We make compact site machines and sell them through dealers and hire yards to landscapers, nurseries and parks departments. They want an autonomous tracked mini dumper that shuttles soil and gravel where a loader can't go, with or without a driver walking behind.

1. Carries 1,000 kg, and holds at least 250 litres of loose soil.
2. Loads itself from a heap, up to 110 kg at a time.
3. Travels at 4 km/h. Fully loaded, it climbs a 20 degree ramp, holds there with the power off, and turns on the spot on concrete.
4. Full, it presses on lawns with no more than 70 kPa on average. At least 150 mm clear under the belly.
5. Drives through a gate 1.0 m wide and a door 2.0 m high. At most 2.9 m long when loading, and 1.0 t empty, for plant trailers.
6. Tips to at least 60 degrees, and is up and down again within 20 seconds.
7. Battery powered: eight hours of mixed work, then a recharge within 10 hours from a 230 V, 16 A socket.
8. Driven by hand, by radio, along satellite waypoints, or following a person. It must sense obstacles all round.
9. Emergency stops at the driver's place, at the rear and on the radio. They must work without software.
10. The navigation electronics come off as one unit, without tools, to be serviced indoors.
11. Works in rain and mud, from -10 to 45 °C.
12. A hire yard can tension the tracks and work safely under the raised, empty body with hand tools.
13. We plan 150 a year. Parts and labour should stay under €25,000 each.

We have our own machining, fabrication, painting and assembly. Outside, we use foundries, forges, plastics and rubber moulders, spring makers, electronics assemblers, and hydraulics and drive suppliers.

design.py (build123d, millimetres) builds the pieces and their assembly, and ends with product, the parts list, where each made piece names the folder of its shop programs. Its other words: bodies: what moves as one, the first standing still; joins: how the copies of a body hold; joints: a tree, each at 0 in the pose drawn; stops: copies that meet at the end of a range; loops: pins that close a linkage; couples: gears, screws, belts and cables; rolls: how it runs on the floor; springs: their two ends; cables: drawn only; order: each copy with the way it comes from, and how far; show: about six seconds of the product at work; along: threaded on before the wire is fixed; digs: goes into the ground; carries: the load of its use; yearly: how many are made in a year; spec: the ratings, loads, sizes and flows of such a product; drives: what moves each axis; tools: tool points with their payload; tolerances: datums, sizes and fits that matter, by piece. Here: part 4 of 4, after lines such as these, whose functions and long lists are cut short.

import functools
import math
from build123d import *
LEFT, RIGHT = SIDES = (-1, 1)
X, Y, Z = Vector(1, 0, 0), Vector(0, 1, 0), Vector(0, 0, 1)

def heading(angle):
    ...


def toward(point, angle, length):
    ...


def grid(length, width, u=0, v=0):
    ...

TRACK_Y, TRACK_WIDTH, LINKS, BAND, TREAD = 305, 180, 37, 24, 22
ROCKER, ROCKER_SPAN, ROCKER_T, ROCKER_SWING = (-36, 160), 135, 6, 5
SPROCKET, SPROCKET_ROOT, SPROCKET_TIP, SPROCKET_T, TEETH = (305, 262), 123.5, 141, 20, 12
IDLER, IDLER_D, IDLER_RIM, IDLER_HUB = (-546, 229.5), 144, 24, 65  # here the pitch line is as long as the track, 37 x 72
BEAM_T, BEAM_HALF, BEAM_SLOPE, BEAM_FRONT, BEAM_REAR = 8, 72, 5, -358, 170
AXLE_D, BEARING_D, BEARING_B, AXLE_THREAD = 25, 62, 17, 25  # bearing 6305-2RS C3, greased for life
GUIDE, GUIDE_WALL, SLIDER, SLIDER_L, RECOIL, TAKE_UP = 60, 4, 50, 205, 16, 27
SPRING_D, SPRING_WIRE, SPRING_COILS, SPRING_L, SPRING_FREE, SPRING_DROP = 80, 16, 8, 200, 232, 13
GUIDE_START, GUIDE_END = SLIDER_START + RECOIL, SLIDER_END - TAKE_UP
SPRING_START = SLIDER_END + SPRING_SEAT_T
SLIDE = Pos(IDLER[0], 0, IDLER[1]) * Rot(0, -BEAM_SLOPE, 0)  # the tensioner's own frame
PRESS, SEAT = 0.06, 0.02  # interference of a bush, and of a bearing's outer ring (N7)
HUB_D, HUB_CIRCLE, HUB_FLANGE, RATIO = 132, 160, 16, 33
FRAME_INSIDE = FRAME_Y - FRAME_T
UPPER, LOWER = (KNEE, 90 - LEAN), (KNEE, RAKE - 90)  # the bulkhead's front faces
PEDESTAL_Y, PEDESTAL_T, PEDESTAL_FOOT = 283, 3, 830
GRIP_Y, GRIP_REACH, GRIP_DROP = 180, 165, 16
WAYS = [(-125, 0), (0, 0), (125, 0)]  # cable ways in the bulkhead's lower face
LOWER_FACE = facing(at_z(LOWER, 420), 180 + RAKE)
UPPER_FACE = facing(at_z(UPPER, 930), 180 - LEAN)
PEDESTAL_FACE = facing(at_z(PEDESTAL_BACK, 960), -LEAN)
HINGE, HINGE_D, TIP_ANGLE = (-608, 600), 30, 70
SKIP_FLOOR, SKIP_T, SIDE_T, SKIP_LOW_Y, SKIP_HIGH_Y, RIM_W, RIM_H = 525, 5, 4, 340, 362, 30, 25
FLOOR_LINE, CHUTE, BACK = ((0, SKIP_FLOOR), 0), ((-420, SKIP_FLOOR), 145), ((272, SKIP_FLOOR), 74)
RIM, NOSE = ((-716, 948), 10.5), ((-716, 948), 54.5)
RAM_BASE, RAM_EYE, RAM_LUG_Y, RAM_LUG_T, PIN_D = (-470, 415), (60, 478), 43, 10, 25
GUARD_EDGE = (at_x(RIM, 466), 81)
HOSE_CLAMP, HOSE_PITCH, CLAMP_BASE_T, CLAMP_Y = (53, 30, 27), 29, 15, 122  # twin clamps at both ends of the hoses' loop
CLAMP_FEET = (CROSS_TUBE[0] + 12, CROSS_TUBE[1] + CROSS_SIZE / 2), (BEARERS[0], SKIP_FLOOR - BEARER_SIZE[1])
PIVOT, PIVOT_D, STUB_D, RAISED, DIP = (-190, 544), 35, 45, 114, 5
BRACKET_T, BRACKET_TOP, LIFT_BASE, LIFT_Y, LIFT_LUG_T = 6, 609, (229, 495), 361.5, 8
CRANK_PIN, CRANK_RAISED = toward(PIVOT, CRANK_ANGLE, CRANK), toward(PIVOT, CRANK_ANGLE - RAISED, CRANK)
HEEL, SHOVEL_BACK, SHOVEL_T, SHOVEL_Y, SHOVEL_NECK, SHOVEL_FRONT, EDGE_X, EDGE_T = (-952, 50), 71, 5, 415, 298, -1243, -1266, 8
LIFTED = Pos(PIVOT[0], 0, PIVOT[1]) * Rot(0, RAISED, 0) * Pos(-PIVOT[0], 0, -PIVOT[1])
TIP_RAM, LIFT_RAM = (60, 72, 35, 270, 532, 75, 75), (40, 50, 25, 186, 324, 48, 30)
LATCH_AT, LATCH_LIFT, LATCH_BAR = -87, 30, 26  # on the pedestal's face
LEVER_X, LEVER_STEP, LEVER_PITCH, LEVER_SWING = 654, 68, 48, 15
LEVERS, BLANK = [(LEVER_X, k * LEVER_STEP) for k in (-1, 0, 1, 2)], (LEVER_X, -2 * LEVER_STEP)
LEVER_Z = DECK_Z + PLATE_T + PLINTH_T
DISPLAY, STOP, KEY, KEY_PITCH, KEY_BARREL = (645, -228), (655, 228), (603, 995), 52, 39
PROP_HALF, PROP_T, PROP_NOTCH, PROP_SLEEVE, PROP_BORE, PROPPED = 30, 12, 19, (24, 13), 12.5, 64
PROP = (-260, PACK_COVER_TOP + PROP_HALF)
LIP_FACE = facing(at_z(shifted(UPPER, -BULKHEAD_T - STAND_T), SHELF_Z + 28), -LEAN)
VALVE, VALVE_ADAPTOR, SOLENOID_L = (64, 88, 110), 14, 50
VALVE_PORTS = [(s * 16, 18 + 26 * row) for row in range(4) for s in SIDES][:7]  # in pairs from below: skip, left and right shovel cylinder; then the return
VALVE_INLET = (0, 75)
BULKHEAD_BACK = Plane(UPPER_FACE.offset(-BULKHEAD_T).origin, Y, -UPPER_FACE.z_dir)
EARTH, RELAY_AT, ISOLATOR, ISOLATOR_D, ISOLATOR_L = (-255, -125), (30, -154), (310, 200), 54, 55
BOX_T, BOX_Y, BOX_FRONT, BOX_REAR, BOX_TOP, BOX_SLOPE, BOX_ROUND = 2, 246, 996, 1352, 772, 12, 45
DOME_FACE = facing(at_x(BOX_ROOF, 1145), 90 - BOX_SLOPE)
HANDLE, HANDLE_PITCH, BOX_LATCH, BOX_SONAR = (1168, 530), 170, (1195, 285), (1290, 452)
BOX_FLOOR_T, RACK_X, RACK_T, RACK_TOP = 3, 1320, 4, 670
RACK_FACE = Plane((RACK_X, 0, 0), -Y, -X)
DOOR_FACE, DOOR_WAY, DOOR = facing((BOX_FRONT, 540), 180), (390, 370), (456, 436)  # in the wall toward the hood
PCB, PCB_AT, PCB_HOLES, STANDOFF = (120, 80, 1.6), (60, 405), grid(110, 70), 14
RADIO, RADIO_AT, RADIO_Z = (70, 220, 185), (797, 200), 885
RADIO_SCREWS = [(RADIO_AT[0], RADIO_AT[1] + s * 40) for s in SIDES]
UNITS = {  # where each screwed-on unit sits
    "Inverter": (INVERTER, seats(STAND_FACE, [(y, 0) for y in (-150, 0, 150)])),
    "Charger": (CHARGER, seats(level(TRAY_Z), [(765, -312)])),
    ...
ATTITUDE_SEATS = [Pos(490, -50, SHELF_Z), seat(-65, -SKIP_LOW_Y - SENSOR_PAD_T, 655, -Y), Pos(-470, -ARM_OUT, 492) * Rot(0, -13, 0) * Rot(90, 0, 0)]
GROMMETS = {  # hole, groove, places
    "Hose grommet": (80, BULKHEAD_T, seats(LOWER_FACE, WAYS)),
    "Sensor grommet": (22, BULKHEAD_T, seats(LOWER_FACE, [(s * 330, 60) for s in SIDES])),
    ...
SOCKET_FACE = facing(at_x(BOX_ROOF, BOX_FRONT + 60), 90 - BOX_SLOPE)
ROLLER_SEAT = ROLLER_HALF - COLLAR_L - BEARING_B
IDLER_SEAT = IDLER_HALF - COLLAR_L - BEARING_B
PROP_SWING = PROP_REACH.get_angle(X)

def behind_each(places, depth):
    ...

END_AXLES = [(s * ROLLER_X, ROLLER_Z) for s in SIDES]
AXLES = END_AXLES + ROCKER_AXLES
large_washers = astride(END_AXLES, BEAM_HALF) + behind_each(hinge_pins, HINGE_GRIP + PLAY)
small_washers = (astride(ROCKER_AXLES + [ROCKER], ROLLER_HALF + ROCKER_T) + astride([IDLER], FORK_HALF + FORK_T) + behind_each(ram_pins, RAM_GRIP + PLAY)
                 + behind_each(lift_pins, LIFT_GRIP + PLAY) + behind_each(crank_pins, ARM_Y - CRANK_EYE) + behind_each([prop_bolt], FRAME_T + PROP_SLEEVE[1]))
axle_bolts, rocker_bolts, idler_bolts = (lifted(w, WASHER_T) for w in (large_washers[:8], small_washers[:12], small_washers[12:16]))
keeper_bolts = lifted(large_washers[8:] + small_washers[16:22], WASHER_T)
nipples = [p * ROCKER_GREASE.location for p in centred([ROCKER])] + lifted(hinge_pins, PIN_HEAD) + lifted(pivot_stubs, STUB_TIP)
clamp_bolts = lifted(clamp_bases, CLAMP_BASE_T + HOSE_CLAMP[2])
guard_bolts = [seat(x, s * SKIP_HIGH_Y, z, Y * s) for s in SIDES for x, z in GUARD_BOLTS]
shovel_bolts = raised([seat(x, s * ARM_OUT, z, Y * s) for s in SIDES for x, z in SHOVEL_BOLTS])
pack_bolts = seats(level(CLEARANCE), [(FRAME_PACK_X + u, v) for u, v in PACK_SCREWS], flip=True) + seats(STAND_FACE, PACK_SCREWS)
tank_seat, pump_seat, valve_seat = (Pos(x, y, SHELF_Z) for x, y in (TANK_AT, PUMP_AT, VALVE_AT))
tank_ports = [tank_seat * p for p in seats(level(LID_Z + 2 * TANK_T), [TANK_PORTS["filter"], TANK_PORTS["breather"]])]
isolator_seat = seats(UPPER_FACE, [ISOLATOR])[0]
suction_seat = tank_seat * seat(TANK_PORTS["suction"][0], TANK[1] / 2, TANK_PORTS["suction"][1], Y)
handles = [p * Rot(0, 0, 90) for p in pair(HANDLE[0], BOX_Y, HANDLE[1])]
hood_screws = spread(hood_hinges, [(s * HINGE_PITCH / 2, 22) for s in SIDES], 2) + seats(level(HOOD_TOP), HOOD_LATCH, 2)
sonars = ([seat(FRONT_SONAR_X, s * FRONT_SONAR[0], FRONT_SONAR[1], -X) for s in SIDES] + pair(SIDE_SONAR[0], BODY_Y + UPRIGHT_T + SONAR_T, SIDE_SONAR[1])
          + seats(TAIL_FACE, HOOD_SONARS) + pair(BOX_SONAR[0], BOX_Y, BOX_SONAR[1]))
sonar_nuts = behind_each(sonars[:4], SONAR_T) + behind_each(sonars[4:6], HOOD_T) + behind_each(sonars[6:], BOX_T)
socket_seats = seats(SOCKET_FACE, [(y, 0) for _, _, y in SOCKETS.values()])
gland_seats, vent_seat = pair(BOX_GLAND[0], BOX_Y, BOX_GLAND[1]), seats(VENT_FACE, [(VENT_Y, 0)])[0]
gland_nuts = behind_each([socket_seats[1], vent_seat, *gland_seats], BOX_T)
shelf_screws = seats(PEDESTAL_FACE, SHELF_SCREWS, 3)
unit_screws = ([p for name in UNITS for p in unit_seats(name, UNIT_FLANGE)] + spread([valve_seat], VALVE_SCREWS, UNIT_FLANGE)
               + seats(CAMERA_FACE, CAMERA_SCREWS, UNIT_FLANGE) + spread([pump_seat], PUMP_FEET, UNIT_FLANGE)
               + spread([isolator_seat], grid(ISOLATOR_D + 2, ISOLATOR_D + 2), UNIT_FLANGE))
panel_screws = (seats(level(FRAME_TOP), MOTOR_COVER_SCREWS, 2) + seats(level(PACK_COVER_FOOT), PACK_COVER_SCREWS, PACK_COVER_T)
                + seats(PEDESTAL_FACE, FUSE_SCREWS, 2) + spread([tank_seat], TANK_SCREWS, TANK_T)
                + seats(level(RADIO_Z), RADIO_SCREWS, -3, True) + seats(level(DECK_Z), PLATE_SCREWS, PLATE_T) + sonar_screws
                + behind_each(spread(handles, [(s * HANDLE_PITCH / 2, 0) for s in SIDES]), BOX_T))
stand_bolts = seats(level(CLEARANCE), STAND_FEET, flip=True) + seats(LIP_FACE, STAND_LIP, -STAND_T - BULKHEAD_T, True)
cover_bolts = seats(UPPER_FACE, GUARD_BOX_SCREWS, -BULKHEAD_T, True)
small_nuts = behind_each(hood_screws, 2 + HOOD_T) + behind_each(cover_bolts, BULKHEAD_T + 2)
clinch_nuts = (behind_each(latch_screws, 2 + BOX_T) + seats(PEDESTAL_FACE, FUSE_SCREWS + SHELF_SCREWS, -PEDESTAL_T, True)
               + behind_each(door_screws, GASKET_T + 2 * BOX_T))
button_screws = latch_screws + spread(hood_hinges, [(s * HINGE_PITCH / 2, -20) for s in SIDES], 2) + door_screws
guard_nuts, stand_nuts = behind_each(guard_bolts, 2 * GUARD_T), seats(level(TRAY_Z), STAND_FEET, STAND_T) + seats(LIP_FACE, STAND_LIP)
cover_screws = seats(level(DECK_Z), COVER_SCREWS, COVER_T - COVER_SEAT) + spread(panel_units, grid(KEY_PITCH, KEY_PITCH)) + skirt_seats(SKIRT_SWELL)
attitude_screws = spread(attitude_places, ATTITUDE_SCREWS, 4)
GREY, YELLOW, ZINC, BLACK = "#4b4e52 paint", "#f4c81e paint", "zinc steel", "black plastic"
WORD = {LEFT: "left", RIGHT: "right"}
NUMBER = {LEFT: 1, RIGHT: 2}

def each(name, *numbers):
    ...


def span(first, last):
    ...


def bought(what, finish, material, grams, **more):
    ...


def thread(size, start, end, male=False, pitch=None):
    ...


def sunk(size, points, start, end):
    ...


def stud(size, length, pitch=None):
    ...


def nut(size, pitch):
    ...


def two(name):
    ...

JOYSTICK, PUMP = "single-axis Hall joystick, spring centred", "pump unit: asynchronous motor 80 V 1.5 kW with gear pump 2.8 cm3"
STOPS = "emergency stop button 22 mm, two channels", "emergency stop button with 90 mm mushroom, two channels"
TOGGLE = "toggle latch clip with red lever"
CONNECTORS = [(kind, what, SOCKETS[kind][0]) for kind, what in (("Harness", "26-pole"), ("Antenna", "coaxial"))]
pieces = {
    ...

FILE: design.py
    "Battery isolator": bought("battery isolator switch 100 V 200 A, two poles, lockable, IP67", BLACK, "PA6-GF30 V0", 450),
    "Converter": bought("isolated DC converter 80 V to 24 V 300 W", "aluminium", "aluminium", 650),
    "Controller": bought("vehicle controller 24 V with CAN and valve outputs", BLACK, "aluminium", 1300),
    "Pump motor": bought(PUMP, "#26282a paint", "steel", 15000),
    "Gear pump": bought(PUMP, "aluminium", "aluminium", 1500),
    "Valve block": bought("two-section solenoid valve 24 V with 180 bar relief, and 120 bar reliefs on the shovel's section", "steel", "steel", 5500),
    "Return filter": bought("return filter 10 um with drop tube, M20 x 1.5", "white paint", "steel", 700, threads=stud(20, 14)),
    "Filler breather": bought("filler breather with dipstick, M20 x 1.5", BLACK, "PA6", 70, threads=stud(20, 14)),
    "Drain plug": bought("magnetic drain plug DIN 908 M20 x 1.5 with sealing ring", ZINC, "steel", 40, threads=stud(20, 12)),
    **{name: bought(f"rubber membrane grommet for a {hole} mm hole", "black rubber", "rubber NBR", hole // 5) for name, (hole, _, _) in GROMMETS.items()},
    **{f"{kind} socket": bought(f"{what} panel socket M{size} x 1.5 with seal, IP67", "nickel", "brass", 2 * size,
                                threads=[*stud(size, 12, 1.5), thread(size, (0, 0, 4), (0, 0, 14), True, 1.5)]) for kind, what, size in CONNECTORS},
    **{f"{kind} plug": bought(f"keyed {what} plug with screw ring, IP67", "nickel", "brass", size * size // 9, threads=[thread(size, (0, 0, 5), (0, 0, 14), False, 1.5)])
       for kind, what, size in CONNECTORS},
    "Small gland": bought("cable gland M12 x 1.5 with seal, IP68", BLACK, "PA6", 6, threads=stud(12, 8, 1.5)),
    "Box vent": bought("membrane vent M12 x 1.5, IP67", "#c9ccd0 plastic", "PA6", 10, threads=stud(12, 8, 1.5)),
    **{name: bought(f"lock nut M{size} x 1.5", "#c9ccd0 plastic", "PA6", 2, threads=nut(size, 1.5)) for name, size in (("Harness socket nut", 25), ("Small gland nut", 12))},
    "Grille tape": bought("double-sided acrylic foam tape 1 mm", "black rubber", "foam", 8),
    "Hood hinge": bought("butt hinge 60 x 66", ZINC, "steel", 85),
    "Hood latch": bought("lockable toggle latch with T-bolt", ZINC, "steel", 110),
    "Lever base": bought(JOYSTICK, "black rubber", "PA6-GF30", 220),
    "Work lever": bought(JOYSTICK, BLACK, "steel", 90),
    "Drive lever": bought(JOYSTICK, BLACK, "steel", 90),
    "Display": bought("round battery display 52 mm, 24 V, CAN", BLACK, "PC", 120, threads=stud(52, 20, 1.5)),
    "Display nut": bought("ring nut M52 x 1.5", BLACK, "PA6", 8, threads=nut(52, 1.5)),
    "Console stop button body": bought(STOPS[0], BLACK, "PA6", 70, threads=stud(22, 15, 1.5)),
    "Console stop button cap": bought(STOPS[0], "#d3221c plastic", "PA6", 25),
    "Rear stop button body": bought(STOPS[1], "#d9b514 plastic", "PA6", 140, threads=stud(22, 15, 1.5)),
    "Rear stop button cap": bought(STOPS[1], "#e0304e plastic", "PA6", 80),
    "Button nut": bought("ring nut M22 x 1.5", BLACK, "PA6", 3, threads=nut(22, 1.5)),
    "Mains inlet": bought("mains inlet 230 V 16 A with earth, IP54", BLACK, "PA6", 110, threads=sunk(5, grid(KEY_PITCH, KEY_PITCH), -PEDESTAL_T, -PEDESTAL_T - 8)),
    "Key switch": bought("key switch, two poles, 100 V 2 A", BLACK, "PA6", 130,
                         threads=[*sunk(5, grid(KEY_PITCH, KEY_PITCH), -PEDESTAL_T, -PEDESTAL_T - 8), thread(KEY_BARREL, (0, 0, 12), (0, 0, -PEDESTAL_T), True, 1.5)]),
    "Key bezel": bought("bezel ring M39 x 1.5 with seal, for the key switch", BLACK, "PA6", 20, threads=[thread(KEY_BARREL, (0, 0, 0), (0, 0, 12), False, 1.5)]),
    "Computer": bought("fanless control computer 24 V 60 W", "#26282a paint", "aluminium", 3600),
    "Satellite receiver": bought("RTK satellite receiver 24 V", "aluminium", "aluminium", 450),
    "Safety relay": bought("two-channel safety relay 24 V with feedback loop and four 6 A contacts, in an IP65 terminal box", "#e6c21a plastic", "PA6", 700),
    "Handle": bought("bridge handle 170 mm, M6", BLACK, "PA6-GF30", 110, threads=sunk(6, [(s * HANDLE_PITCH / 2, 0) for s in SIDES], 0, 12)),
    "Box latch": bought(TOGGLE, ZINC, "steel", 90),
    "Box latch lever": bought(TOGGLE, "#d3224a plastic", "PVC", 20),
    "Ultrasonic sensor": bought("ultrasonic sensor M18, 24 V, CAN, IP67", "#1f3f9e plastic", "PBT-GF30", 60, threads=stud(18, 25, 1)),
    "Sensor nut": bought("lock nut M18 x 1", BLACK, "PA6", 3, threads=nut(18, 1)),
    "Attitude sensor": bought("inertial angle sensor 24 V, CAN, IP67, in place of a joint encoder", "#c4c8cc paint", "aluminium", 110),
    "Camera": bought("stereo camera, IP67", BLACK, "aluminium", 350),
    "Radio receiver": bought("radio remote control receiver 24 V with radio stop", "#f4c81e plastic", "PA6", 1300,
                             threads=sunk(6, [(0, y - RADIO_AT[1]) for _, y in RADIO_SCREWS], 0, 12) + sunk(8, [(0, 60)], RADIO[2], RADIO[2] - 12)
                             + [thread(8, (0, -RADIO[1] / 2, 90), (0, 12 - RADIO[1] / 2, 90))]),
    "Satellite antenna": bought("satellite antenna with M8 stud", "#33363a plastic", "ASA", 140, threads=stud(8, 10)),
    "Signal lamp": bought("amber LED signal lamp 24 V 3 W", "#f07a1e plastic", "PC", 70, threads=stud(8, 10)),
}

# The rear box is one closed unit with its rack: with its two plugs pulled and its latches open it lifts off by the handles. The radio comes off by two wing screws.
bodies = {"frame": [], "skip": ["Skip shell-1", "Rear rim-1", "Guard panel-1", "Sensor pad-1", "Attitude sensor-2", "Ram pin-2", "Keeper bolt, thread lock-4",
                                "Small washer-18", *each("Hinge rib", *span(1, 4)),
                                *[f"{n}-1" for part in ("Skip side", "Side rim", "Side bracket", "Guard wing") for n in two(part)],
                                *[c for n in ("Nose rim", "Bearer", "Keel", "Lift lug", "Pivot pad", "Pivot stub", "Hinge pin", "Lift pin", "Arm stop", "Pivot washer",
                                              "Stop gusset", "Pivot nut, thread lock") for c in each(n, 1, 2)], *each("Pin peg", 1, 2, 4, 5, 6),
                                *[c for n in ("Guard bolt", "Wing bolt, thread lock", "Rim boss", "Lock nut M8") for c in each(n, *span(1, 4))],
                                *[c for n in ("Sensor screw, thread lock", "Clamp base", "Hose clamp", "Clamp bolt, thread lock") for c in each(n, 3, 4)],
                                *each("Grease nipple", *span(3, 6)),
                                *each("Large washer", 9, 10), *each("Small washer", 19, 20), *each("Keeper bolt, thread lock", 1, 2, 5, 6)],
          "shovel": ["Shovel shell-1", "Cutting edge-1", "Attitude sensor-3", *[f"{n}-1" for part in ("Arm", "Shovel cheek") for n in two(part)],
                     *[c for n in ("Arm hub", "Crank pin", "Shovel lug") for c in each(n, 1, 2)], *each("Arm bush", *span(1, 4)),
                     *each("Shovel bolt, thread lock", *span(1, 4)),
                     *each("Small washer", 21, 22), *each("Keeper bolt, thread lock", 7, 8), *each("Sensor screw, thread lock", 5, 6)],
          "tipping barrel": ["Tipping cylinder barrel-1"], "tipping rod": ["Tipping cylinder rod-1"], "skip prop": ["Skip prop-1"]}
joins, joints, stops, loops, couples, springs, order = [], [], [], [], [], [], []


def join(kind, piece, *others):
    joins.extend([piece, other, kind] for other in others)


def hinge(name, parent, point, y=0, body=None, axis=(0, 1, 0), **more):
    joints.append({"name": name, "type": "hinge", "on": parent, "moves": body or name, "at": [point[0], y, point[1]], "axis": list(axis), **more})


def slide(name, parent, point, y, way, limits, **more):
    joints.append({"name": name, "type": "slide", "on": parent, "moves": name, "at": [point[0], y, point[1]], "axis": list(way), "range": limits, **more})


def slanted(angle):
    return Vector(heading(angle).X, 0, heading(angle).Y)


def cylinder(name, parent, child, base, tip, y, size):
    out = math.dist(base, tip) - size[4]
    hinge(f"{name} barrel", parent, base, y)
    slide(f"{name} rod", f"{name} barrel", tip, y, Vector(tip[0] - base[0], 0, tip[1] - base[1]).normalized(), [-out, size[3] - out])
    loops.append({"between": [f"{name} rod", child], "at": [tip[0], y, tip[1]], "axis": [0, 1, 0]})


def put(copies, way=None, travel=60):
    return {"put": copies if isinstance(copies, list) else [copies], **({"from": list(way), "travel": travel} if way else {})}


def lead(copies, *moves):
    return {"put": copies if isinstance(copies, list) else [copies], "path": [list(m) for m in moves]}


def fit(name, places, numbers, travel=50):
    """Screws, nuts and washers come along their own axes."""
    ways = {}
    for n in numbers:
        ways.setdefault(tuple(round(v, 5) for v in places[n - 1].z_axis.direction), []).append(f"{name}-{n}")
    return [put(copies, way, travel) for way, copies in ways.items()]


def by_door(name, places, numbers, travel):
    """Into the rear box through its doorway, and then along their own axes."""
    ways = {n: places[n - 1].z_axis.direction * travel for n in numbers}
    return [lead(f"{name}-{n}", way, DOOR_FACE.offset(-100).origin - places[n - 1].position - way, X * -200) for n, way in ways.items()]


def group(name, steps, way=None, travel=60, path=None):
    """Built aside, then brought in as one."""
    return [{"group": name, "steps": steps}, {"put": ["@" + name], "path": path} if path else put("@" + name, way, travel)]


def wheel(n, tyre, axle, parent, point, y):
    """A roller or idler on its two bearings; gives the copies that stand still, and its steps."""
    name, ends = tyre.lower().replace("-", " "), (2 * n - 1, 2 * n)
    bodies[name] = [tyre, *each("Bearing outer ring", *ends), *each("Wheel seal", *ends)]
    hinge(name, parent, point, y)
    join("press", tyre, *bodies[name][1:])  # the inner rings slip on, and the end bolts clamp them through the collars
    couples.append({"follows": name, "drive": f"{WORD[y / TRACK_Y]} sprocket", "between": [f"Sprocket-{NUMBER[y / TRACK_Y]}", tyre],
                    "belt": f"Track-{NUMBER[y / TRACK_Y]}"})
    steps = [put(tyre), put(axle, Y, 140)]
    for k, end in zip(SIDES, ends):
        steps += [put([f"Bearing inner ring-{end}", f"Bearing outer ring-{end}"], Y * k, 50), put(f"Wheel seal-{end}", Y * k, 32), put(f"Axle collar-{end}", Y * k, 32)]
    return [axle, *each("Bearing inner ring", *ends), *each("Axle collar", *ends)], name, steps


hinge("tip", "frame", HINGE, body="skip", axis=(0, -1, 0), range=[0, TIP_ANGLE])
hinge("lift", "skip", PIVOT, body="shovel", range=[-RAISED - DIP, 1])  # the ranges are free here; the controller tips only with the shovel raised
cylinder("tipping", "frame", "skip", RAM_BASE, RAM_EYE, 0, TIP_RAM)
hinge("skip prop", "frame", PROP, FRAME_INSIDE - PROP_SLEEVE[1] / 2, axis=(0, -1, 0), range=[0, PROP_SWING], after={"tip": TIP_ANGLE}, holds_by="hand")
stops += [*[{"joint": "skip prop", "at": end, "between": ["Skip prop-1", "Pack cover-1"]} for end in (0, PROP_SWING)],
          {"joint": "lift", "at": -RAISED - DIP, "between": ["Crank pin-1", "Arm stop-1"]}]


def pegged(pin, number, way, travel):
    return group(f"pegged pin {number}", [put(pin), put(f"Pin peg-{number}", Z, 15)], way, travel)


for k, name in enumerate(("Work lever-1", "Work lever-2", "Drive lever-1", "Drive lever-2")):
    lever = ("shovel lever", "skip lever", "left track lever", "right track lever")[k]
    bodies[lever] = [name]
    hinge(lever, "frame", (LEVER_X, LEVER_Z), LEVERS[k][1], range=[-LEVER_SWING, LEVER_SWING],
          holds_by=[name, f"Lever base-{k + 1}"])  # a spring in the base centres it

all_axle_bolts, back, below, up_lean = axle_bolts + rocker_bolts + idler_bolts, slanted(BEAM_SLOPE), slanted(BEAM_SLOPE - 90), slanted(UPPER[1])
welding, gear, skip_welding, skip_fitting, arms = [], [], [], [], []
for s in SIDES:  # MAG welds throughout
    word, n, out, y = WORD[s], NUMBER[s], Y * s, s * TRACK_Y
    mine = lambda name: f"{name}-{n}"
    own = lambda name: f"{name} {word}-1"
    both = (2 * n - 1, 2 * n)
    inner, outer = both[::s]
    join("weld", own("Frame side"), "Frame floor-1", "Cross tube-1", "Bulkhead-1", *each("Cross beam", 1, 2))
    join("weld", own("Track beam"), mine("Beam cheek"), mine("Beam lip"), mine("Guide lug"), mine("Guide tube"), *each("Rocker hanger", *both),
         *each("Beam web", *both), mine("Spring abutment"))
    join("weld", mine("Beam cheek"), *each("Cross beam", 1, 2), *each("Beam web", *both), mine("Spring abutment"))
    join("weld", mine("Rocker boss"), *each("Rocker hanger", *both))
    join("weld", mine("Guide tube"), f"Beam web-{both[0]}")
    for web, beam in zip(each("Beam web", *both), each("Cross beam", 1, 2)):
        join("weld", web, beam)
    join("weld", mine("Arm stop"), own("Side bracket"))
    join("weld", mine("Stop gusset"), own("Skip side"), mine("Arm stop"))
    join("weld", mine("Fork back"), mine("Slider"), *each("Fork cheek", *both))
    join("weld", mine("Ram lug"), "Cross tube-1")
    join("weld", mine("Upright"), "Bulkhead-1", "Tray wall-1", "Guard rail-1", mine("Cover tab"))
    join("weld", mine("Footboard lug"), "Tray wall-1", "Tray floor-1")
    join("weld", mine("Hinge tower"), own("Tower foot"), mine("Tower boss"))
    join("weld", own("Skip side"), "Skip shell-1", own("Side rim"), mine("Nose rim"), own("Side bracket"))
    join("weld", "Skip shell-1", mine("Bearer"), mine("Keel"), mine("Lift lug"), *each("Hinge rib", *both))
    join("weld", own("Side rim"), *each("Rim boss", *both))
    join("weld", mine("Keel"), *each("Bearer", 1, 2))
    join("weld", mine("Pivot pad"), own("Skip side"), own("Side bracket"), mine("Pivot stub"))
    join("weld", own("Arm"), mine("Arm hub"), mine("Crank pin"))
    join("weld", mine("Clamp base"), "Cross tube-1")
    join("weld", f"Clamp base-{n + 2}", "Bearer-1")
    join("weld", "Shovel shell-1", own("Shovel cheek"), mine("Shovel lug"))
    join("press", mine("Rocker boss"), *each("Rocker bush", *both))
    join("press", mine("Tower boss"), mine("Hinge bush"))
    join("press", mine("Arm hub"), *each("Arm bush", *both))
    for pin, peg in ((mine("Hinge pin"), n), (mine("Ram pin"), n + 2), (mine("Lift pin"), n + 4)):
        join("press", pin, f"Pin peg-{peg}")
    join("glue", mine("Grille tape"), "Hood-1", mine("Grille"))

    bodies[f"{word} sprocket"] = [mine("Reducer hub"), mine("Sprocket"), *each("Sprocket screw, thread lock", *span(8 * n - 7, 8 * n))]
    bodies[f"{word} rotor"] = [mine("Reducer sun"), mine("Track motor rotor")]
    bodies[f"{word} lift barrel"], bodies[f"{word} lift rod"] = [mine("Lift cylinder barrel")], [mine("Lift cylinder rod")]
    hinge(f"{word} sprocket", "frame", SPROCKET, y, axis=(0, -1, 0))
    hinge(f"{word} rotor", "frame", SPROCKET, s * FRAME_INSIDE, axis=(0, -1, 0))
    hinge(f"{word} rocker", "frame", ROCKER, y, range=[-ROCKER_SWING, ROCKER_SWING], holds_by="load")
    slide(f"{word} fork", "frame", toward(IDLER, BEAM_SLOPE, GUIDE_START + 80), y, back, [0, RECOIL])
    cylinder(f"{word} lift", "skip", "shovel", LIFT_BASE, CRANK_RAISED, s * LIFT_Y, LIFT_RAM)
    couples.append({"follows": f"{word} rotor", "drive": f"{word} sprocket", "ratio": -RATIO, "between": [mine("Reducer sun"), mine("Reducer hub")], "unit": True})
    stops += [{"joint": f"{word} fork", "at": 0, "between": [mine("Lock nut M16"), mine("Track adjuster")]},
              {"joint": f"{word} fork", "at": RECOIL, "between": [mine("Fork back"), mine("Guide tube")]},
              *[{"joint": f"{word} rocker", "at": k * ROCKER_SWING, "between": [f"Rocker cheek-{outer}", own("Track beam")]} for k in SIDES]]
    spring_end = lambda u: list((Pos(0, y, 0) * SLIDE * Pos(u, 0, -SPRING_DROP)).position)
    springs.append({"copy": mine("Recoil spring"), "from": [f"{word} fork", spring_end(SPRING_START)], "to": ["frame", spring_end(SPRING_START + SPRING_L)]})
    rollers = [wheel(k, f"Roller-{k}", f"Roller axle-{k}", "frame" if point in END_AXLES else f"{word} rocker", point, y)
               for k, point in enumerate(AXLES, 4 * n - 3)]
    idler = wheel(8 + n, mine("Idler"), mine("Idler axle"), f"{word} fork", IDLER, y)
    rocker_ends, idler_ends = span(6 * n - 5, 6 * n), [12 + k for k in both]
    bodies[f"{word} rocker"] = [*each("Rocker cheek", *both), mine("Rocker axle"), *rollers[2][0], *rollers[3][0], *each("Small washer", *rocker_ends),
                                *each("Axle bolt, thread lock", *[8 + k for k in rocker_ends])]
    bodies[f"{word} fork"] = [mine("Slider"), mine("Fork back"), *each("Fork cheek", *both), mine("Spring seat"), mine("Tie rod, thread lock"), mine("Lock nut M16"), *idler[0],
                              *each("Small washer", *idler_ends), *each("Axle bolt, thread lock", *[8 + k for k in idler_ends])]
    bolted = lambda numbers: fit("Small washer", small_washers, numbers, 35) + fit("Axle bolt, thread lock", all_axle_bolts, [8 + k for k in numbers], 60)

    welding += [put(own("Frame side"), out)] + group(f"{word} beam", [
        put(own("Track beam")), put([mine("Guide lug"), mine("Beam lip")], out), put(f"Rocker hanger-{outer}", -out, 130),
        put([mine("Guide tube"), mine("Spring abutment")], -out, 130), put(each("Beam web", *both), below, 260), put(f"Rocker hanger-{inner}", -out),
        put(mine("Rocker boss"), -out, 130), put(mine("Beam cheek"), -out)], out)
    gear += [*[put(f"Rocker bush-{b}", Y * k, 28) for b, k in zip(both, SIDES)], put(mine("Rocker axle"), out, 140),
             lead(mine("Grease nipple"), slanted(45) * 62, out * 150),
             *group(f"{word} track guide", [put(mine("Track guide")), put(mine("Guide screw"), -out)], path=[list(out * -22), [0, 0, 300]]),
             put(mine("Lock nut M10"), out, 20),
             lead(f"Spring seat-{n + 2}", back * -70, below * 260), lead(mine("Recoil spring"), back * (GUIDE_END + 1.5 - SPRING_START), below * 260),
             lead(mine("Spring seat"), back * -12, below * 260), put(mine("Adjuster nut"), below, 260), lead(mine("Track adjuster"), back * 220, Z * 300),
             lead(f"Adjuster nut-{n + 2}", back * 46, below * 260),
             *group(f"{word} fork", [put(mine("Fork back")), put(mine("Slider"), back), put(each("Fork cheek", *both), -back), put(mine("Tie rod, thread lock"), back),
                                     *group(idler[1], idler[2], -back, 110), *bolted(idler_ends)], -back, 620),
             lead(mine("Lock nut M16"), back * 110, Z * 300),
             *[step for r in rollers[:2] for step in group(r[1], r[2], -Z, 110)],
             *fit("Large washer", large_washers, span(4 * n - 3, 4 * n), 10), *fit("Axle bolt, thread lock", all_axle_bolts, span(4 * n - 3, 4 * n), 32),
             *group(f"{word} rocker", [put(f"Rocker cheek-{inner}"), *[step for r in rollers[2:] for step in group(r[1], r[2], out)]], path=[list(out * -7), [0, 0, -160]]),
             put(f"Rocker cheek-{outer}", out), *bolted(rocker_ends),
             *group(f"{word} reducer", [put([mine("Reducer spindle"), mine("Reducer hub"), mine("Reducer sun")]), put(mine("Sprocket"), out, 80),
                                        put(each("Sprocket screw, thread lock", *span(8 * n - 7, 8 * n)), out, 40)],
                                        path=[list(out * 10), [0, 0, 25], [28, 0, 35], list(out * 220)]),
             {"put": [mine(f"Track motor {part}") for part in ("stator", "rotor", "brake", "encoder")], "path": [list(out * -30), [0, 0, 320]]},
             put(each("Drive screw, thread lock", *span(6 * n - 5, 6 * n)), out, 220),
             {"put": [mine("Track")], "in_place": "wound"},  # endless: it is levered on with the idler drawn back and the rear roller off
             *group(f"{word} tower", [put(own("Tower foot")), put(mine("Hinge tower"), Z), put(mine("Tower boss"), out), put(mine("Hinge bush"), out)], Z),
             put(each("Tower bolt", *span(4 * n - 3, 4 * n)), Z, 400), put(each("Lock nut M12", *span(4 * n - 3, 4 * n)), -Z, 22), put(mine("Skip pad"), Z)]
    skip_welding += [put(mine("Lift lug"), -Z), put(own("Skip side"), out), put(own("Side rim"), out), put(each("Rim boss", *both), slanted(RIM[1] + 90)),
                     put(mine("Nose rim"), out),
                     put(mine("Pivot pad"), out), put(mine("Pivot stub"), out), put(mine("Stop gusset"), out),
                     *group(f"{word} side bracket", [put(own("Side bracket")), put(mine("Arm stop"), -out)], out, 100)]
    skip_fitting += [put(own("Guard wing"), Z), put([mine("Lift cylinder barrel"), mine("Lift cylinder rod")], -Z, 80), *pegged(mine("Lift pin"), n + 4, out, 70)]
    arms += [*group(f"{word} arm", [put(own("Arm")), put([mine("Arm hub"), mine("Crank pin")], -out),
                                    *[put(f"Arm bush-{b}", out * k, 20) for b, k in zip(both, SIDES)]], out, 80),
             put(f"Small washer-{20 + n}", -out, 10), put(f"Keeper bolt, thread lock-{6 + n}", -out, 30),
             put(mine("Pivot washer"), out, 25), put(mine("Pivot nut, thread lock"), out, 20), put(f"Grease nipple-{4 + n}", out, 10)]
join("weld", "Bulkhead-1", "Tray floor-1", "Tray wall-1", "Pedestal-1")
join("weld", "Tray floor-1", "Tray wall-1")
join("weld", "Guard rail-1", "Grip bar-1")
join("weld", "Skip shell-1", "Rear rim-1")
join("weld", "Shovel shell-1", "Cutting edge-1")
join("weld", "Lever plate-1", "Lever plinth-1")
join("weld", "Box body-1", "Box roof-1", "Box floor-1", "Rack-1")
join("weld", "Box floor-1", "Box roof-1", "Rack-1")
join("weld", "Tank end with port-1", "Tank shell-1", "Tank rim-1", "Suction spigot-1")
join("weld", "Tank end-1", "Tank shell-1", "Tank rim-1", "Tank boss-3")
join("weld", "Tank rim-1", "Tank shell-1")
join("weld", "Tank lid-1", *each("Tank boss", 1, 2))
join("weld", "Skip side left-1", "Sensor pad-1")
join("press", "Rack-1", *each("Standoff", *span(1, 4)))
join("press", "Box body-1", *each("Clinch nut", *span(1, 4), *span(11, 18)))
join("press", "Pedestal-1", *each("Clinch nut", *span(5, 10)))

unit_fixings = lambda first, last: fit("Unit screw, thread lock", unit_screws, span(first, last), 15)
panel_fixings = lambda first, last: fit("Panel screw, thread lock", panel_screws, span(first, last), 12)
grommets = lambda *kinds: [step for k in kinds for step in fit(k, GROMMETS[k][2], span(1, len(GROMMETS[k][2])), 100)]
hose_clamps = lambda *numbers: fit("Hose clamp", clamp_bolts, numbers, 20) + fit("Clamp bolt, thread lock", clamp_bolts, numbers, 45)
sensor_fixings = lambda *numbers: fit("Sensor screw, thread lock", attitude_screws, numbers, 15)
sonar_pair = lambda first: fit("Ultrasonic sensor", sonars, (first, first + 1), 35) + fit("Sensor nut", sonar_nuts, (first, first + 1), 30)
order = [
    put("Frame floor-1"), put(each("Cross beam", 1, 2), Z), *welding,
    *group("cross tube", [put("Cross tube-1"), put(each("Ram lug", 1, 2), X), put(each("Clamp base", 1, 2), Z)], Z, 120),
    put("Bulkhead-1", X), put("Tray floor-1", X), put("Tray wall-1", X, 420), put(each("Footboard lug", 1, 2), X, 80),
    *group("pedestal", [put("Pedestal-1"), *fit("Clinch nut", clinch_nuts, span(5, 10), 10)], X, 200), put("Upright-1", -Y), put("Upright-2", Y),
    put(each("Cover tab", 1, 2), X),
    put("Guard rail-1", up_lean, 120), put("Grip bar-1", slanted(-GRIP_DROP)),
    *grommets("Hose grommet", "Sensor grommet", "Plug grommet", "Pedestal grommet", "Camera grommet"), *gear,
    put("Battery-1", Z, 300), *fit("Battery bolt, thread lock", pack_bolts, span(1, 4), 25), put("Motor cover-1", -X), *panel_fixings(1, 4),
    put("Pack cover-1", Z, 220), *panel_fixings(5, 8),
    put("Prop bolt-1", Y), put("Prop sleeve-1", -Y, 40), put("Skip prop-1", -Y, 40), put("Small washer-23", -Y, 25), put("Lock nut M12-9", -Y, 25),
    put("Battery isolator-1", UPPER_FACE.z_dir, 70), *unit_fixings(55, 58),
    *hose_clamps(1, 2), put("Fuse block-1", BULKHEAD_BACK.z_dir, 160), *unit_fixings(41, 44), put("Earth terminal-1", BULKHEAD_BACK.z_dir, 10),
    put("Earth screw-1", BULKHEAD_BACK.z_dir, 15),
    put("Camera-1", -X), *unit_fixings(49, 50), put("Controller-1", UPPER_FACE.z_dir), *unit_fixings(25, 28),
    put("Controller cover-1", UPPER_FACE.z_dir, 70), *fit("Cover bolt", cover_bolts, span(1, 4), 25), *fit("Lock nut M6", small_nuts, span(7, 10), 15),
    *[{"put": [name], "path": [[0, -40 * s, 0], list(up_lean * -230), [300, 0, 0]]} for name, s in zip(("Mains inlet-1", "Key switch-1"), SIDES)],
    *fit("Cover screw, nylon patch", cover_screws, span(5, 12), 12), put("Key bezel-1", Y),
    *group("power module", [
        put("Battery stand-1"), put("Battery-2", -X, 420), *fit("Battery bolt, thread lock", pack_bolts, span(5, 8), 25),
        put(each("Inverter", 1, 2, 3), X), *unit_fixings(1, 12),
        put(["Converter-1", "Attitude sensor-1", "Valve block-1"], Z), *unit_fixings(21, 24), *unit_fixings(45, 48), *sensor_fixings(1, 2),
        *group("tank", [put("Tank shell-1"), *group("ported end", [put("Tank end with port-1"), put("Suction spigot-1", Y)], Y),
                        *group("drained end", [put("Tank end-1"), put("Tank boss-3", -Y)], -Y), put("Tank rim-1", Z), put("Drain plug-1", -Y), put("Tank gasket-1", Z),
                        *group("tank lid", [put("Tank lid-1"), put(each("Tank boss", 1, 2), Z)], Z), put(each("Lid bolt, thread lock", *span(1, 8)), Z, 15),
                        put(["Return filter-1", "Filler breather-1"], Z, 160)], Z), *panel_fixings(13, 16),
        put(["Pump motor-1", "Gear pump-1"], Z), *unit_fixings(51, 54)], path=[[60, 0, 34], [30, 0, 60], [550, 0, 0]]),
    put(each("Stand bolt", 1, 2), -Z, 30), *fit("Stand bolt", stand_bolts, (3, 4), 200), put(each("Lock nut M8", 5, 6), Z, 900),
    lead(each("Lock nut M8", 7, 8), LIP_FACE.z_dir * 24, up_lean * 130, X * 600),
    put("Safety relay-1", BULKHEAD_BACK.z_dir, 420), *unit_fixings(37, 40),
    put(["Charger-1", "Power box-1"], Z, 120), lead(each("Unit screw, thread lock", *span(13, 20)), Z * 300, X * 450),
    put("Sensor bracket left-1", -Y), put("Sensor bracket right-1", Y), put("Sensor tab-1", -Y), put("Sensor tab-2", Y), *panel_fixings(29, 36),
    *sonar_pair(1), *sonar_pair(3),
    *group("skip", [
        put("Skip shell-1"), put(each("Bearer", 1, 2), -Z), put(each("Keel", 1, 2), -Z), put(each("Hinge rib", *span(1, 4)), slanted(CHUTE[1] + 90)),
        *skip_welding, put("Rear rim-1", X),
        put("Sensor pad-1", -Y), put(each("Clamp base", 3, 4), -Z), *skip_fitting, *hose_clamps(3, 4),
        put("Guard panel-1", slanted(GUARD_EDGE[1]), 220), *fit("Guard bolt", guard_bolts, span(1, 4), 20),
        *[lead(each("Wing bolt, thread lock", *ends), slanted(RIM[1] + 90) * 18, Y * s * 100) for s, ends in zip(SIDES, ((1, 2), (3, 4)))],
                    *fit("Lock nut M8", guard_nuts, span(1, 4), 15),
        *fit("Small washer", small_washers, (19, 20), 10), *fit("Keeper bolt, thread lock", keeper_bolts, (5, 6), 30), put("Attitude sensor-2", -Y),
        *sensor_fixings(3, 4), *arms, put(["Tipping cylinder barrel-1", "Tipping cylinder rod-1"], -Z, 120), *pegged("Ram pin-2", 4, -Y, 110),
        put("Small washer-18", Y, 10), put("Keeper bolt, thread lock-4", Y, 30)], slanted(95), 300),
    *pegged("Hinge pin-1", 1, -Y, 62), *pegged("Hinge pin-2", 2, Y, 62), *fit("Grease nipple", nipples, (3, 4), 10), *fit("Large washer", large_washers, (9, 10), 10),
    *pegged("Ram pin-1", 3, -Y, 380), put("Small washer-17", Y, 380), put("Keeper bolt, thread lock-3", Y, 380), *fit("Keeper bolt, thread lock", keeper_bolts, (1, 2), 30),
    put("Attitude sensor-3", -Y), *sensor_fixings(5, 6),
    *group("shovel", [put("Shovel shell-1"), put("Shovel cheek left-1", slanted(135 - RAISED)), put("Shovel cheek right-1", slanted(135 - RAISED)),
                      put("Cutting edge-1", slanted(270 - RAISED)),
                      put(each("Shovel lug", 1, 2), slanted(SHOVEL_BACK - 90 - RAISED))], slanted(SHOVEL_BACK + 90 - RAISED), 100),
                      *fit("Shovel bolt, thread lock", shovel_bolts, span(1, 4), 35),
    *group("lever plate", [put("Lever plate-1"), put("Lever plinth-1", Z), put(["Console stop button body-1", "Console stop button cap-1"], Z),
                           put("Button nut-1", -Z), put("Display-1", Z), put("Display nut-1", -Z)],
           path=[[0, 0, 45], [200, 0, 0]]), lead(each("Panel screw, thread lock", *span(19, 28)), Z * 25, X * 300), put("Blanking plate-1", Z),
    *[put([f"Lever base-{k}", name], Z, 160) for k, name in enumerate(("Work lever-1", "Work lever-2", "Drive lever-1", "Drive lever-2"), 1)],
    put(each("Lever screw, thread lock", *span(1, 20)), Z, 15),
    put("Console cover-1", X, 200), *fit("Cover screw, nylon patch", cover_screws, [*span(1, 4), 13, 14], 12),
    put("Fuse cover-1", PEDESTAL_FACE.z_dir, 30), *panel_fixings(9, 12),

    *group("hood", [put("Hood-1"), *[put(f"{name}-{NUMBER[s]}", Y * -s) for name in ("Grille tape", "Grille") for s in SIDES],
                    put("Hood latch-1", Z), put(each("Hood hinge", 1, 2), X), *fit("Hood screw", hood_screws, span(1, 6), 20),
                    *fit("Lock nut M6", small_nuts, span(1, 6), 15), *sonar_pair(5)], path=[list(up_lean * LATCH_LIFT), [560, 0, 0]]),
    *fit("Button screw, thread lock", button_screws, span(5, 8), 20),
    *group("radio", [put("Radio shelf-1"), put("Radio receiver-1", Z), *panel_fixings(17, 18), put("Satellite antenna-1", Z), put("Signal lamp-1", -Y)], X, 300),
    *fit("Shelf screw, nylon patch", shelf_screws, (1, 2), 15), put("Footboard-1", X, 120),
    *[step for s, ends in zip(SIDES, ((1, 2), (3, 4)))
      for step in (put(each("Footboard bolt", *ends), Y * s, 30), put(each("Lock nut M10", *[k + 2 for k in ends]), Y * -s, 20))],
    *group("rear box", [put("Box body-1"), *fit("Clinch nut", clinch_nuts, [*span(1, 4), *span(11, 18)], 10), put("Box floor-1", -Z),
                        *group("rack", [put("Rack-1"), put(each("Standoff", *span(1, 4)), X, 15)], X), put("Box roof-1", slanted(40)),
                        put(["Harness socket-1", "Antenna socket-1", "Box vent-1"], SOCKET_FACE.z_dir, 15), *fit("Small gland", gland_seats, (1, 2), 15),
                        *by_door("Harness socket nut", behind_each(socket_seats, BOX_T), [1], 25), *by_door("Small gland nut", gland_nuts, span(1, 4), 20),
                        *fit("Handle", handles, (1, 2)), *by_door("Panel screw, thread lock", panel_screws, span(37, 40), 15),
                        *fit("Ultrasonic sensor", sonars, (7, 8), 35), *by_door("Sensor nut", sonar_nuts, (7, 8), 35),
                        put(["Computer-1", "Satellite receiver-1", "Interface board-1"], -X, 340), *unit_fixings(29, 36), put(each("Board screw", *span(1, 4)), -X, 10),
                        put(["Rear stop button body-1", "Rear stop button cap-1"], DOME_FACE.z_dir), put("Button nut-2", -DOME_FACE.z_dir),
                        put("Door gasket-1", -X), put("Box door-1", -X), *fit("Button screw, thread lock", button_screws, span(9, 16), 15)], Z, 100),
    put(["Harness plug-1", "Antenna plug-1"], SOCKET_FACE.z_dir, 15),
    *[put([f"Box latch-{NUMBER[s]}", f"Box latch lever-{NUMBER[s]}"], Y * s) for s in SIDES], *fit("Button screw, thread lock", button_screws, span(1, 4), 20),
]


def cable(diameter, finish, *route):
    """Points (x, y, z) on the frame, or (x, y, z, body)."""
    points = [Vector(p[:3]) for p in route]
    runs = [(b - a).normalized() for a, b in zip(points, points[1:])]
    ways = [runs[0], *[(a + b).normalized() for a, b in zip(runs, runs[1:])], runs[-1]]
    return {"d": diameter, "finish": finish, "through": [[p[3] if len(p) > 3 else "frame", list(p[:3]), list(way)] for p, way in zip(route, ways)]}


def through(way, across_it=0, up=0, reach=35):
    """Forward through one of the bulkhead's ways."""
    return [tuple(LOWER_FACE.from_local_coords((WAYS[way][0] + across_it, up, z))) for z in (-reach, reach)]


def to_controller(s, across_it=0, up=0):
    """From inside the pedestal, through the bulkhead, onto a plug in the controller's end."""
    return [tuple(UPPER_FACE.from_local_coords((s * u, up, z))) for u, z in ((176 + across_it, -45), (172 + across_it, -5), (150 + across_it / 2, 24), (103, 28))]


def behind_bulkhead(*points):
    return [tuple(BULKHEAD_BACK.from_local_coords(p)) for p in points]


def round_hinge(y):
    """Along the frame, from clamp to clamp in a loop round the skip's hinge, and back under the skip."""
    reach, (near, low), (far, high) = CLAMP_BASE_T + HOSE_CLAMP[2] / 2, *CLAMP_FEET
    return [(-200, y, 398), (-370, y, 402), *[(near + u, y, low + reach) for u in (60, 20, -15, -35)], (-628, y, 497), (-636, y, 555),
            (-598, y, 594, "skip"), (-545, y, 578, "skip"),
            *[(far + u, y, high - reach + up, "skip") for u, up in ((-75, 8), (-25, 0), (25, 0), (60, 0))]]


def local(place, *points):
    return [tuple((place * Pos(*p)).position) for p in points]


def on_rack(*points):
    return local(RACK_FACE.location, *points)


def on_board(*points):
    return on_rack(*[(PCB_AT[0] + u, PCB_AT[1] + v, STANDOFF - RACK_T + PCB[2] + up) for u, v, up in points])


def at_relay(*points):
    return local(UNITS["Safety relay"][1][0], *points)


def to_relay(u, out):
    """Down inside the pedestal, into the top of the safety relay's box."""
    return at_relay((u, 85, out), (u, 38, out))


def to_isolator(u, v):
    return local(isolator_seat, (u, v, -ISOLATOR_L - 50), (u, v, -ISOLATOR_L))


def from_socket(u, v):
    """Inward from the harness socket in the rear box's roof."""
    return local(socket_seats[0], (u, v, -12), (1.5 * u, 1.5 * v, -45))


def from_valve(port):
    """Square out of a work port, and down through the shelf."""
    (x, z), row, face = VALVE_PORTS[port], port // 2, -VALVE[1] / 2 - VALVE_ADAPTOR
    return local(valve_seat, (x, face, z), (x, face - 35, z), (x + 10, face - 82 - 14 * row, z - 22 - 4 * row), (x + 34, face - 106 - 17 * row, -45))


POWER, SIGNAL, HOSE = "#e8701a rubber", "black rubber", "#1b1b1d rubber"
# Supply rails
#   230 V, 7 A from the mains inlet to the fused charger; the earth core also goes to a screw of its own on the bulkhead
#   80 V, 69 A rated on 2 x 16 mm2: two packs in parallel, through the lockable isolator (outside, on the bulkhead) to the 100 A fuse in the power box. From there:
#     the inverters, through the precharge and two contactors in series; the charger, on a branch fuse; the converter, on a branch fuse and the key relay,
#     so that nothing draws current with the key out
#   24 V, 12.5 A from the converter, through the fuse block: controller and console (5 A), rear box with its sensors (7.5 A), safety relay (2 A) and its contacts (7.5 A)
#   24 V stop rail, 5.6 A, behind two of the safety relay's contacts in series: the only supply of both brakes and of the controller's valve outputs
#   3.3 V, 0.2 A: made on the interface board
# Stop circuit
#   a loop of two channels, from the safety relay and back, with no controller in it: console button, radio stop, and by the harness the rear button and the board's two heartbeat relays
#   when it opens, or the rear box is unplugged, the relay drops both contactors, the inverters' safe torque off inputs and the stop rail: brakes close, valves centre
#   the contactors' mirror contacts lie in its feedback loop, so that a welded one bars the restart
# Loads
#   track motors: outer inverters, 33 A rated and 96 A peak on 3 x 10 mm2; brake (1.5 A, stop rail through the inverter's brake output) and encoder by a second cable to the same inverter
#   pump motor: middle inverter, 25 A; CAN from the controller, and safe torque off and stop rail from the safety relay, are looped through all three inverters
#   valve solenoids: controller outputs on the stop rail, 1.3 A each; levers, the key's second pole, display and radio: controller inputs; attitude sensors: the controller's CAN
#   ultrasonic sensors: two CAN chains on the interface board; camera and satellite receiver: computer; those on the machine join the harness in the safety relay's terminal box
cables = [
    cable(14, POWER, (128, -70, 327), (180, -64, 335), (235, -15, 378), (320, 60, 392), *through(2, -18, 12)[::-1], (590, 180, 452), (622, 278, 520), (632, 296, 610),
          (612, 298, 672), *to_isolator(-12, 12)),
    cable(14, POWER, (700, 213, 445), (700, 258, 452), (696, 296, 530), (672, 320, 625), (628, 322, 682), *to_isolator(12, 12)),
    cable(14, POWER, *to_isolator(0, -12)[::-1], (650, 312, 705), (715, 322, 610), (735, 336, 450), (740, 330, 340)),
    cable(14, POWER, (835, 312, 340), (838, 312, 420), (866, 290, 505), (883, 235, 535), (885, 182, 510), (885, 170, 458)),
    *[cable(14, POWER, (885, y - 22, 458), (885, y - 34, 500), (885, y - 75, 522), (885, y - 116, 500), (885, y - 128, 458)) for y in (150, 0)],
    cable(12, POWER, (905, 0, 457), (908, 5, 560), (900, 90, 700), (840, 160, 728), (785, 165, 725)),
    cable(9, POWER, (700, -312, 469), (695, -312, 510), (630, -270, 540), (600, -150, 542), (600, 150, 542), (650, 300, 535), (770, 335, 440), (790, 335, 339)),
    cable(9, SIGNAL, (603, -233, 995), (603, -208, 987), (598, -195, 950), (580, -205, 890), (550, -235, 800), (580, -305, 680), (720, -325, 540), (740, -325, 470)),
    cable(4, "#7fae2e rubber", (598, -233, 985), (594, -220, 975), (582, -222, 945), *behind_bulkhead((EARTH[0], EARTH[1] + 70, 14), (EARTH[0], EARTH[1] + 20, 3))),
    cable(6, POWER, (685, 290, 339), (680, 292, 370), (625, 285, 400), (590, 120, 500), (545, -5, 530), (540, -10, 590), (545, -90, 625),
          (548, -150, 605), (524, -165, 595)),
    cable(6, SIGNAL, (490, -170, 610), (495, -175, 660), (525, -212, 830), *behind_bulkhead((-208, 0, 26), (-200, 40, 25))),
    cable(6, SIGNAL, *behind_bulkhead((-165, 66, 30), (-135, 58, 42), (-130, 32, 72), (-160, 14, 74)), *to_controller(LEFT, 0, 12)),
    cable(6, SIGNAL, (645, -228, 1063), (640, -225, 1030), (600, -190, 975), *to_controller(LEFT, 0, -12)),
    cable(8, SIGNAL, (654, 136, 1063), (650, 138, 1030), (600, 165, 975), *to_controller(RIGHT, -12, -8)),
    *[cable(5, SIGNAL, (654, y + 10, 1063), (654, y + 16, 1044), (654, y + 34, 1035), (654, y + 52, 1044), (654, y + 58, 1063)) for _, y in LEVERS[:3]],
    cable(6, SIGNAL, (655, 228, 1061), (652, 224, 1035), (625, 150, 960), *to_relay(36, 70)),  # console stop
    cable(5, SIGNAL, (603, 233, 995), (600, 212, 990), *to_controller(RIGHT, 12, -6)),
    cable(5, SIGNAL, (610, 233, 988), (608, 212, 975), (600, 215, 860), (640, 262, 770), (770, 290, 600), (815, 290, 420), (815, 290, 339)),  # key relay
    cable(6, SIGNAL, (762, 200, 975), (720, 200, 972), *[tuple(PEDESTAL_FACE.from_local_coords((197, 20, z))) for z in (15, -20)], *to_controller(RIGHT, 0, 0)),
    cable(5, SIGNAL, (762, 208, 975), (720, 205, 973), *[tuple(PEDESTAL_FACE.from_local_coords((204, 20, z))) for z in (15, -15)], (615, 150, 940),
          *to_relay(36, 55)),  # radio stop
    cable(8, SIGNAL, *behind_bulkhead((-165, 66, 18), (-120, 60, 20), (-40, 10, 20)), *to_relay(-36, 20)),  # 24 V for the relay, its contacts and the rear box
    cable(7, SIGNAL, *to_relay(36, 25)[::-1], *behind_bulkhead((95, -10, 50), (135, 2, 68)), *to_controller(RIGHT, 0, -14)),  # stop rail, relay's state, the box's CAN
    *[cable(5, SIGNAL, (505, y, 730), (512, y, 765), (548, 182 + k, 845), *to_controller(RIGHT, k, 13)) for y, k in ((173, -8), (217, 8))],
    cable(7, SIGNAL, *at_relay((49, 10, 70), (90, 10, 72)), (640, 235, 765), (755, 280, 600), (795, 288, 420), (800, 290, 339)),  # contactor coils and mirror contacts
    cable(7, SIGNAL, *at_relay((0, 0, 90), (0, 0, 130)), (760, 45, 700), (860, 85, 610), (872, 120, 520), (870, 125, 457)),  # safe torque off and stop rail
    *[cable(7, SIGNAL, (868, y - 45, 457), (868, y - 50, 482), (868, y - 75, 497), (868, y - 100, 482), (868, y - 105, 457)) for y in (150, 0)],
    cable(5, SIGNAL, (870, -150, 457), (870, -155, 560), (850, -200, 780), (700, -215, 800), (570, -195, 815), *to_controller(LEFT, 13, 0)),
    cable(5, SIGNAL, (490, -50, 588), (495, -55, 640), (540, -140, 820), *to_controller(LEFT, -13, 0)),
    cable(14, "#c9ccd0 rubber", *local(socket_seats[0], (0, 0, 44), (0, 0, 70)), (1040, -198, 880), (950, -180, 915), (790, -115, 985),
          *[tuple(PEDESTAL_FACE.from_local_coords((-100, 55, z))) for z in (60, 20, -12)], *behind_bulkhead((-70, 25, 78), (0, -25, 60)), *to_relay(-12, 60)),  # harness
    cable(4, SIGNAL, (797, 235, 1080), (790, 205, 1082), (772, 150, 1080), (768, 80, 1074), (768, 20, 1046), (768, -80, 1010), (950, -160, 915), (1040, -160, 860),
          *local(socket_seats[1], (0, 0, 55), (0, 0, 28))),
    cable(4, SIGNAL, *local(socket_seats[1], (0, 0, -12), (0, 0, -40)), (1120, -90, 675), *on_rack((-100, 672, 100), (-133, 660, 30), (-133, 624, 22))),
    cable(8, SIGNAL, *from_socket(-5, 4), (1120, -215, 640), *on_rack((215, 585, 70), (200, 575, 45), (175, 575, 42))),  # 24 V, CAN and camera
    cable(5, SIGNAL, *from_socket(5, 4), (1080, -130, 665), (1122, -25, 660), (1134, -4, 699)),  # stop loop, to the button
    cable(5, SIGNAL, (1137, 4, 699), (1132, 4, 660), (1160, -90, 520), *on_board((110, -8, 30), (85, -8, 5), (60, -8, 4))),  # and on to the heartbeat relays
    cable(6, SIGNAL, *from_socket(0, -6), (1100, -205, 560), *on_board((125, 0, 70), (105, -16, 14), (85, -16, 5), (60, -16, 4))),  # and back
    cable(6, SIGNAL, *on_rack((100, 491, 40), (98, 475, 32)), *on_board((36, 55, 8), (36, 40, 4))),  # 24 V, serial line and heartbeat
    cable(5, SIGNAL, *on_rack((-90, 575, 20), (-75, 575, 22), (-65, 575, 26), (-51, 575, 28))),
    cable(6, SIGNAL, *at_relay((-20, -38, 70), (-20, -75, 75)), (568, -8, 620), (570, 0, 555), (588, 95, 500), *through(2, -5, -22),
          (330, 154, 400), (0, 154, 390), (-330, 154, 392), (-420, 150, 380), (-500, 40, 300), (-560, 5, 335), (-586, 0, 354), (-604, 0, 355), (-618, 0, 361), (-624, 0, 376)),
    cable(5, SIGNAL, (490, -30, 580), (500, -5, 585), (545, 2, 590), (555, 2, 550), *through(1, 0, -26), (330, -30, 420), (150, -90, 398), *round_hinge(-90),
          (-290, -150, 490, "skip"), (-250, -300, 505, "skip"),
          (-300, -335, 508, "skip"), (-330, -348, 540, "skip"), (-290, -346, 630, "skip"), (-140, -352, 650, "skip"), (-84, -359, 655, "skip")),
    cable(5, SIGNAL, (-65, -366, 655, "skip"), (-68, -385, 648, "skip"), (-95, -412, 600, "skip"), (-150, -430, 520, "skip"), (-210, -432, 503, "shovel"),
          (-228, -424, 565, "shovel"), (-175, -420, 670, "shovel"),
          *[(*(LIFTED * ATTITUDE_SEATS[2] * Pos(u, 0, 12)).position, "shovel") for u in (60, 20)]),
    cable(26, HOSE, (620, -2, 610), (618, 30, 615), (598, 85, 648), (593, 117, 650)),
    cable(12, HOSE, (593, 213, 650), (591, 258, 649), (552, 300, 647), (511, 288, 645), *local(valve_seat, (VALVE_INLET[0], VALVE[1] / 2 + VALVE_ADAPTOR, VALVE_INLET[1]))),
    cable(12, HOSE, *from_valve(6)[:2], (530, 55, 675), (600, 25, 712), (650, -45, 795), (705, -100, 798)),
]
for s in SIDES:
    flip = lambda *route: [(p[0], s * p[1], *p[2:]) for p in route]
    way, barrel = 1 + s, f"{WORD[s]} lift barrel"
    cables += [
        cable(14, POWER, *flip((880, 219, 420), (878, 265, 435), (840, 300, 490), (660, 298, 495), (590, 200, 480)), *through(way, s * 15, 10),
              *flip((400, 128, 350), (337, 125, 335))),
        cable(7, SIGNAL, *flip((900, 219, 440), (898, 270, 460), (850, 318, 515), (655, 316, 515), (580, 205, 500)), *through(way, s * 14, -14),
              *flip((390, 70, 372), (320, 28, 350), (305, 24, 291))),
        cable(5, SIGNAL, *on_board((-11 - s * 17.5, -40, 4), (-11 - s * 17.5, -65, 6)), *flip((1295, 150, 290), (1298, 205, 272), (1298, 232, 272), (1298, 262, 272), (1298, 268, 272),
              (1311, 281, 281), (1326, 262, 310), (1328, 250, 360), (1328, 250, 430), (1322, 252, 448), (1310, 253, 452))),
        cable(5, SIGNAL, *from_socket(s * 6, -2), (1090, -190 + s * 8, 520), *on_board((20 - s * 17.5, -80, 90), (-5 - s * 17.5, -70, 14), (-5 - s * 17.5, -40, 4))),
        cable(5, SIGNAL, *at_relay((s * 49, 25, 40), (s * 90, 30, 42)), *flip((560, 250, 800), (680, 335, 700), (860, 335, 540), (912, 312, 400), (925, 290, 305),
              (955, 262, 292), (958, 245, 340), (952, 250, 560), (918, 268, 670), (928, 274, 703), (952, 274, 712))),  # by way of the hood's hinge line
        cable(5, SIGNAL, *at_relay((s * 49, 25, 55), (s * 90, 30, 57)), *flip((575, 255, 790), (650, 345, 680), (650, 348, 540), (600, 338, 460)),
              *[tuple(LOWER_FACE.from_local_coords((s * 330, 60, z))) for z in (-25, 20)],
              *flip((470, 325, 400), (425, 312, 435), (394, 322, 460), (388, 346, 465))),
        cable(5, SIGNAL, *flip((382, 346, 465), (370, 320, 462), (300, 296, 458), (-250, 296, 458), (-290, 318, 462), (-520, 335, 500),
                               (-590, 345, 520), (-615, 345, 520))),
        cable(12, HOSE, *from_valve(NUMBER[s] - 1), (556, s * 26 + 8, 478), *through(1, s * 26, -2),
              *flip((330, 30, 400), (150, 68, 398), (-200, 72, 398), (-318, 76, 416)),
              *([(-430, 84, 402), *[(*p, "tipping barrel") for p in ((-480, 84, 370), (-462, 62, 325), (-402, 46, 338), (-350, 42, 398), (-270, 40, 412),
                                                                     (-110, 38, 425), (-55, 14, 408), (-12, 0, 423))]] if s == RIGHT else
                [(-378, -76, 362, "tipping barrel"), (-402, -48, 342, "tipping barrel"), (-412, -15, 362, "tipping barrel")])),
        *[cable(12, HOSE, *from_valve(2 * NUMBER[s] + k), (552 + k * 12, s * (8 + k * 5), 492 - k * 14),
                *through(1, s * (8 + k * 5), 24 - k * 24), *flip((330, lane - 45, 420), (150, lane, 398)),
                *round_hinge(s * lane), *flip((0, lane, 480, "skip"), *tail))
          for k, (lane, tail) in enumerate(((CLAMP_Y - HOSE_PITCH / 2, [(154, 137, 484, "skip"), (179, 230, 490, "skip"), (178, 285, 493, barrel),
              (177, 316.5, 493, barrel)]),
                                            (CLAMP_Y + HOSE_PITCH / 2, [(75, 190, 488, "skip"), (86, 272, 500, "skip"), (52, 320, 494, barrel),
                                                (-14, 329, 492, barrel)])))],
    ]

product = {
    "name": "Autonomous tracked mini dumper (outdoor vehicle robot)",
    "yearly": 150,
    "pieces": pieces, "bodies": bodies, "joins": joins, "joints": joints, "stops": stops, "loops": loops, "couples": couples, "springs": springs,
    "cables": cables, "order": order,
    "tolerances": {name: {"features": [{"at": [0, 0, s * (shoulder + BEARING_B / 2)], "d": BEARING_D - SEAT, "size": "JS7"} for s in SIDES]}
                   for name, shoulder in (("Roller", ROLLER_SEAT), ("Idler", IDLER_SEAT))},
    "drives": [
        *[{"joint": f"{WORD[s]} sprocket", "by": [f"Track motor stator-{NUMBER[s]}", f"Track motor rotor-{NUMBER[s]}"], "rated": 325, "peak": 829, "speed": 462,
           "brake": True} for s in SIDES],
        # 160 bar on 60 mm is 45 kN, on 0.18 m at the least; 5 l/min fills the stroke in 9.2 s
        {"joint": "tip", "by": ["Tipping cylinder barrel-1", "Tipping cylinder rod-1"], "rated": 8000, "peak": 9000, "speed": 7.5, "brake": True},
        # Pushed under, the arms lie on their stops, where the lever is 0.049 m: 1490 N m against the 1220 of a full shovel
        {"joint": "lift", "by": ["Lift cylinder barrel-1", "Lift cylinder rod-1"], "rated": 1780, "peak": 1780, "speed": 21, "brake": True}],
    "tools": [{"on": "Shovel shell-1", "at": list((LIFTED * Pos(-1080, 0, HEEL[1] + SHOVEL_T)).position), "payload_kg": 110},
              {"on": "Skip shell-1", "at": [-100, 0, SKIP_FLOOR + SKIP_T], "payload_kg": 1000}],
    "carries": [{"on": ["Skip shell-1"], "newtons": 9810}],  # bulk, spread over floor and walls
    "digs": ["Cutting edge-1", "Shovel shell-1", "Shovel cheek left-1", "Shovel cheek right-1"],
    "rolls": {"along": [-1, 0, 0], "wheels": [[f"{WORD[s]} sprocket", f"Sprocket-{NUMBER[s]}"] for s in SIDES]},
    "show": [{"move": {"lift": lift, "roll": roll, "tip": tip}, "seconds": seconds}
             for lift, roll, tip, seconds in ((-RAISED - 2, 0, 0, 1.2), (-RAISED - 2, 500, 0, 1), (0, 500, 0, 1.3), (0, 0, 0, 0.8),
                                              (0, 0, TIP_ANGLE, 1.3), (0, 0, 0, 1))],
    "spec": {"grams": 900000,
             "volts": 80, "watts": 5500, "use": "vehicle, outdoor", "celsius": [-10, 45],
             # the vented tank, from return filter to suction hose; the rest of the circuit is bought units and hoses
             "flows": [{"of": "hydraulic oil", "bar": 0.1, "bore": 10, "in": list((tank_ports[0] * Pos(0, 0, -5)).position),
                        "out": list((suction_seat * Pos(0, 0, 30)).position)}]},
}
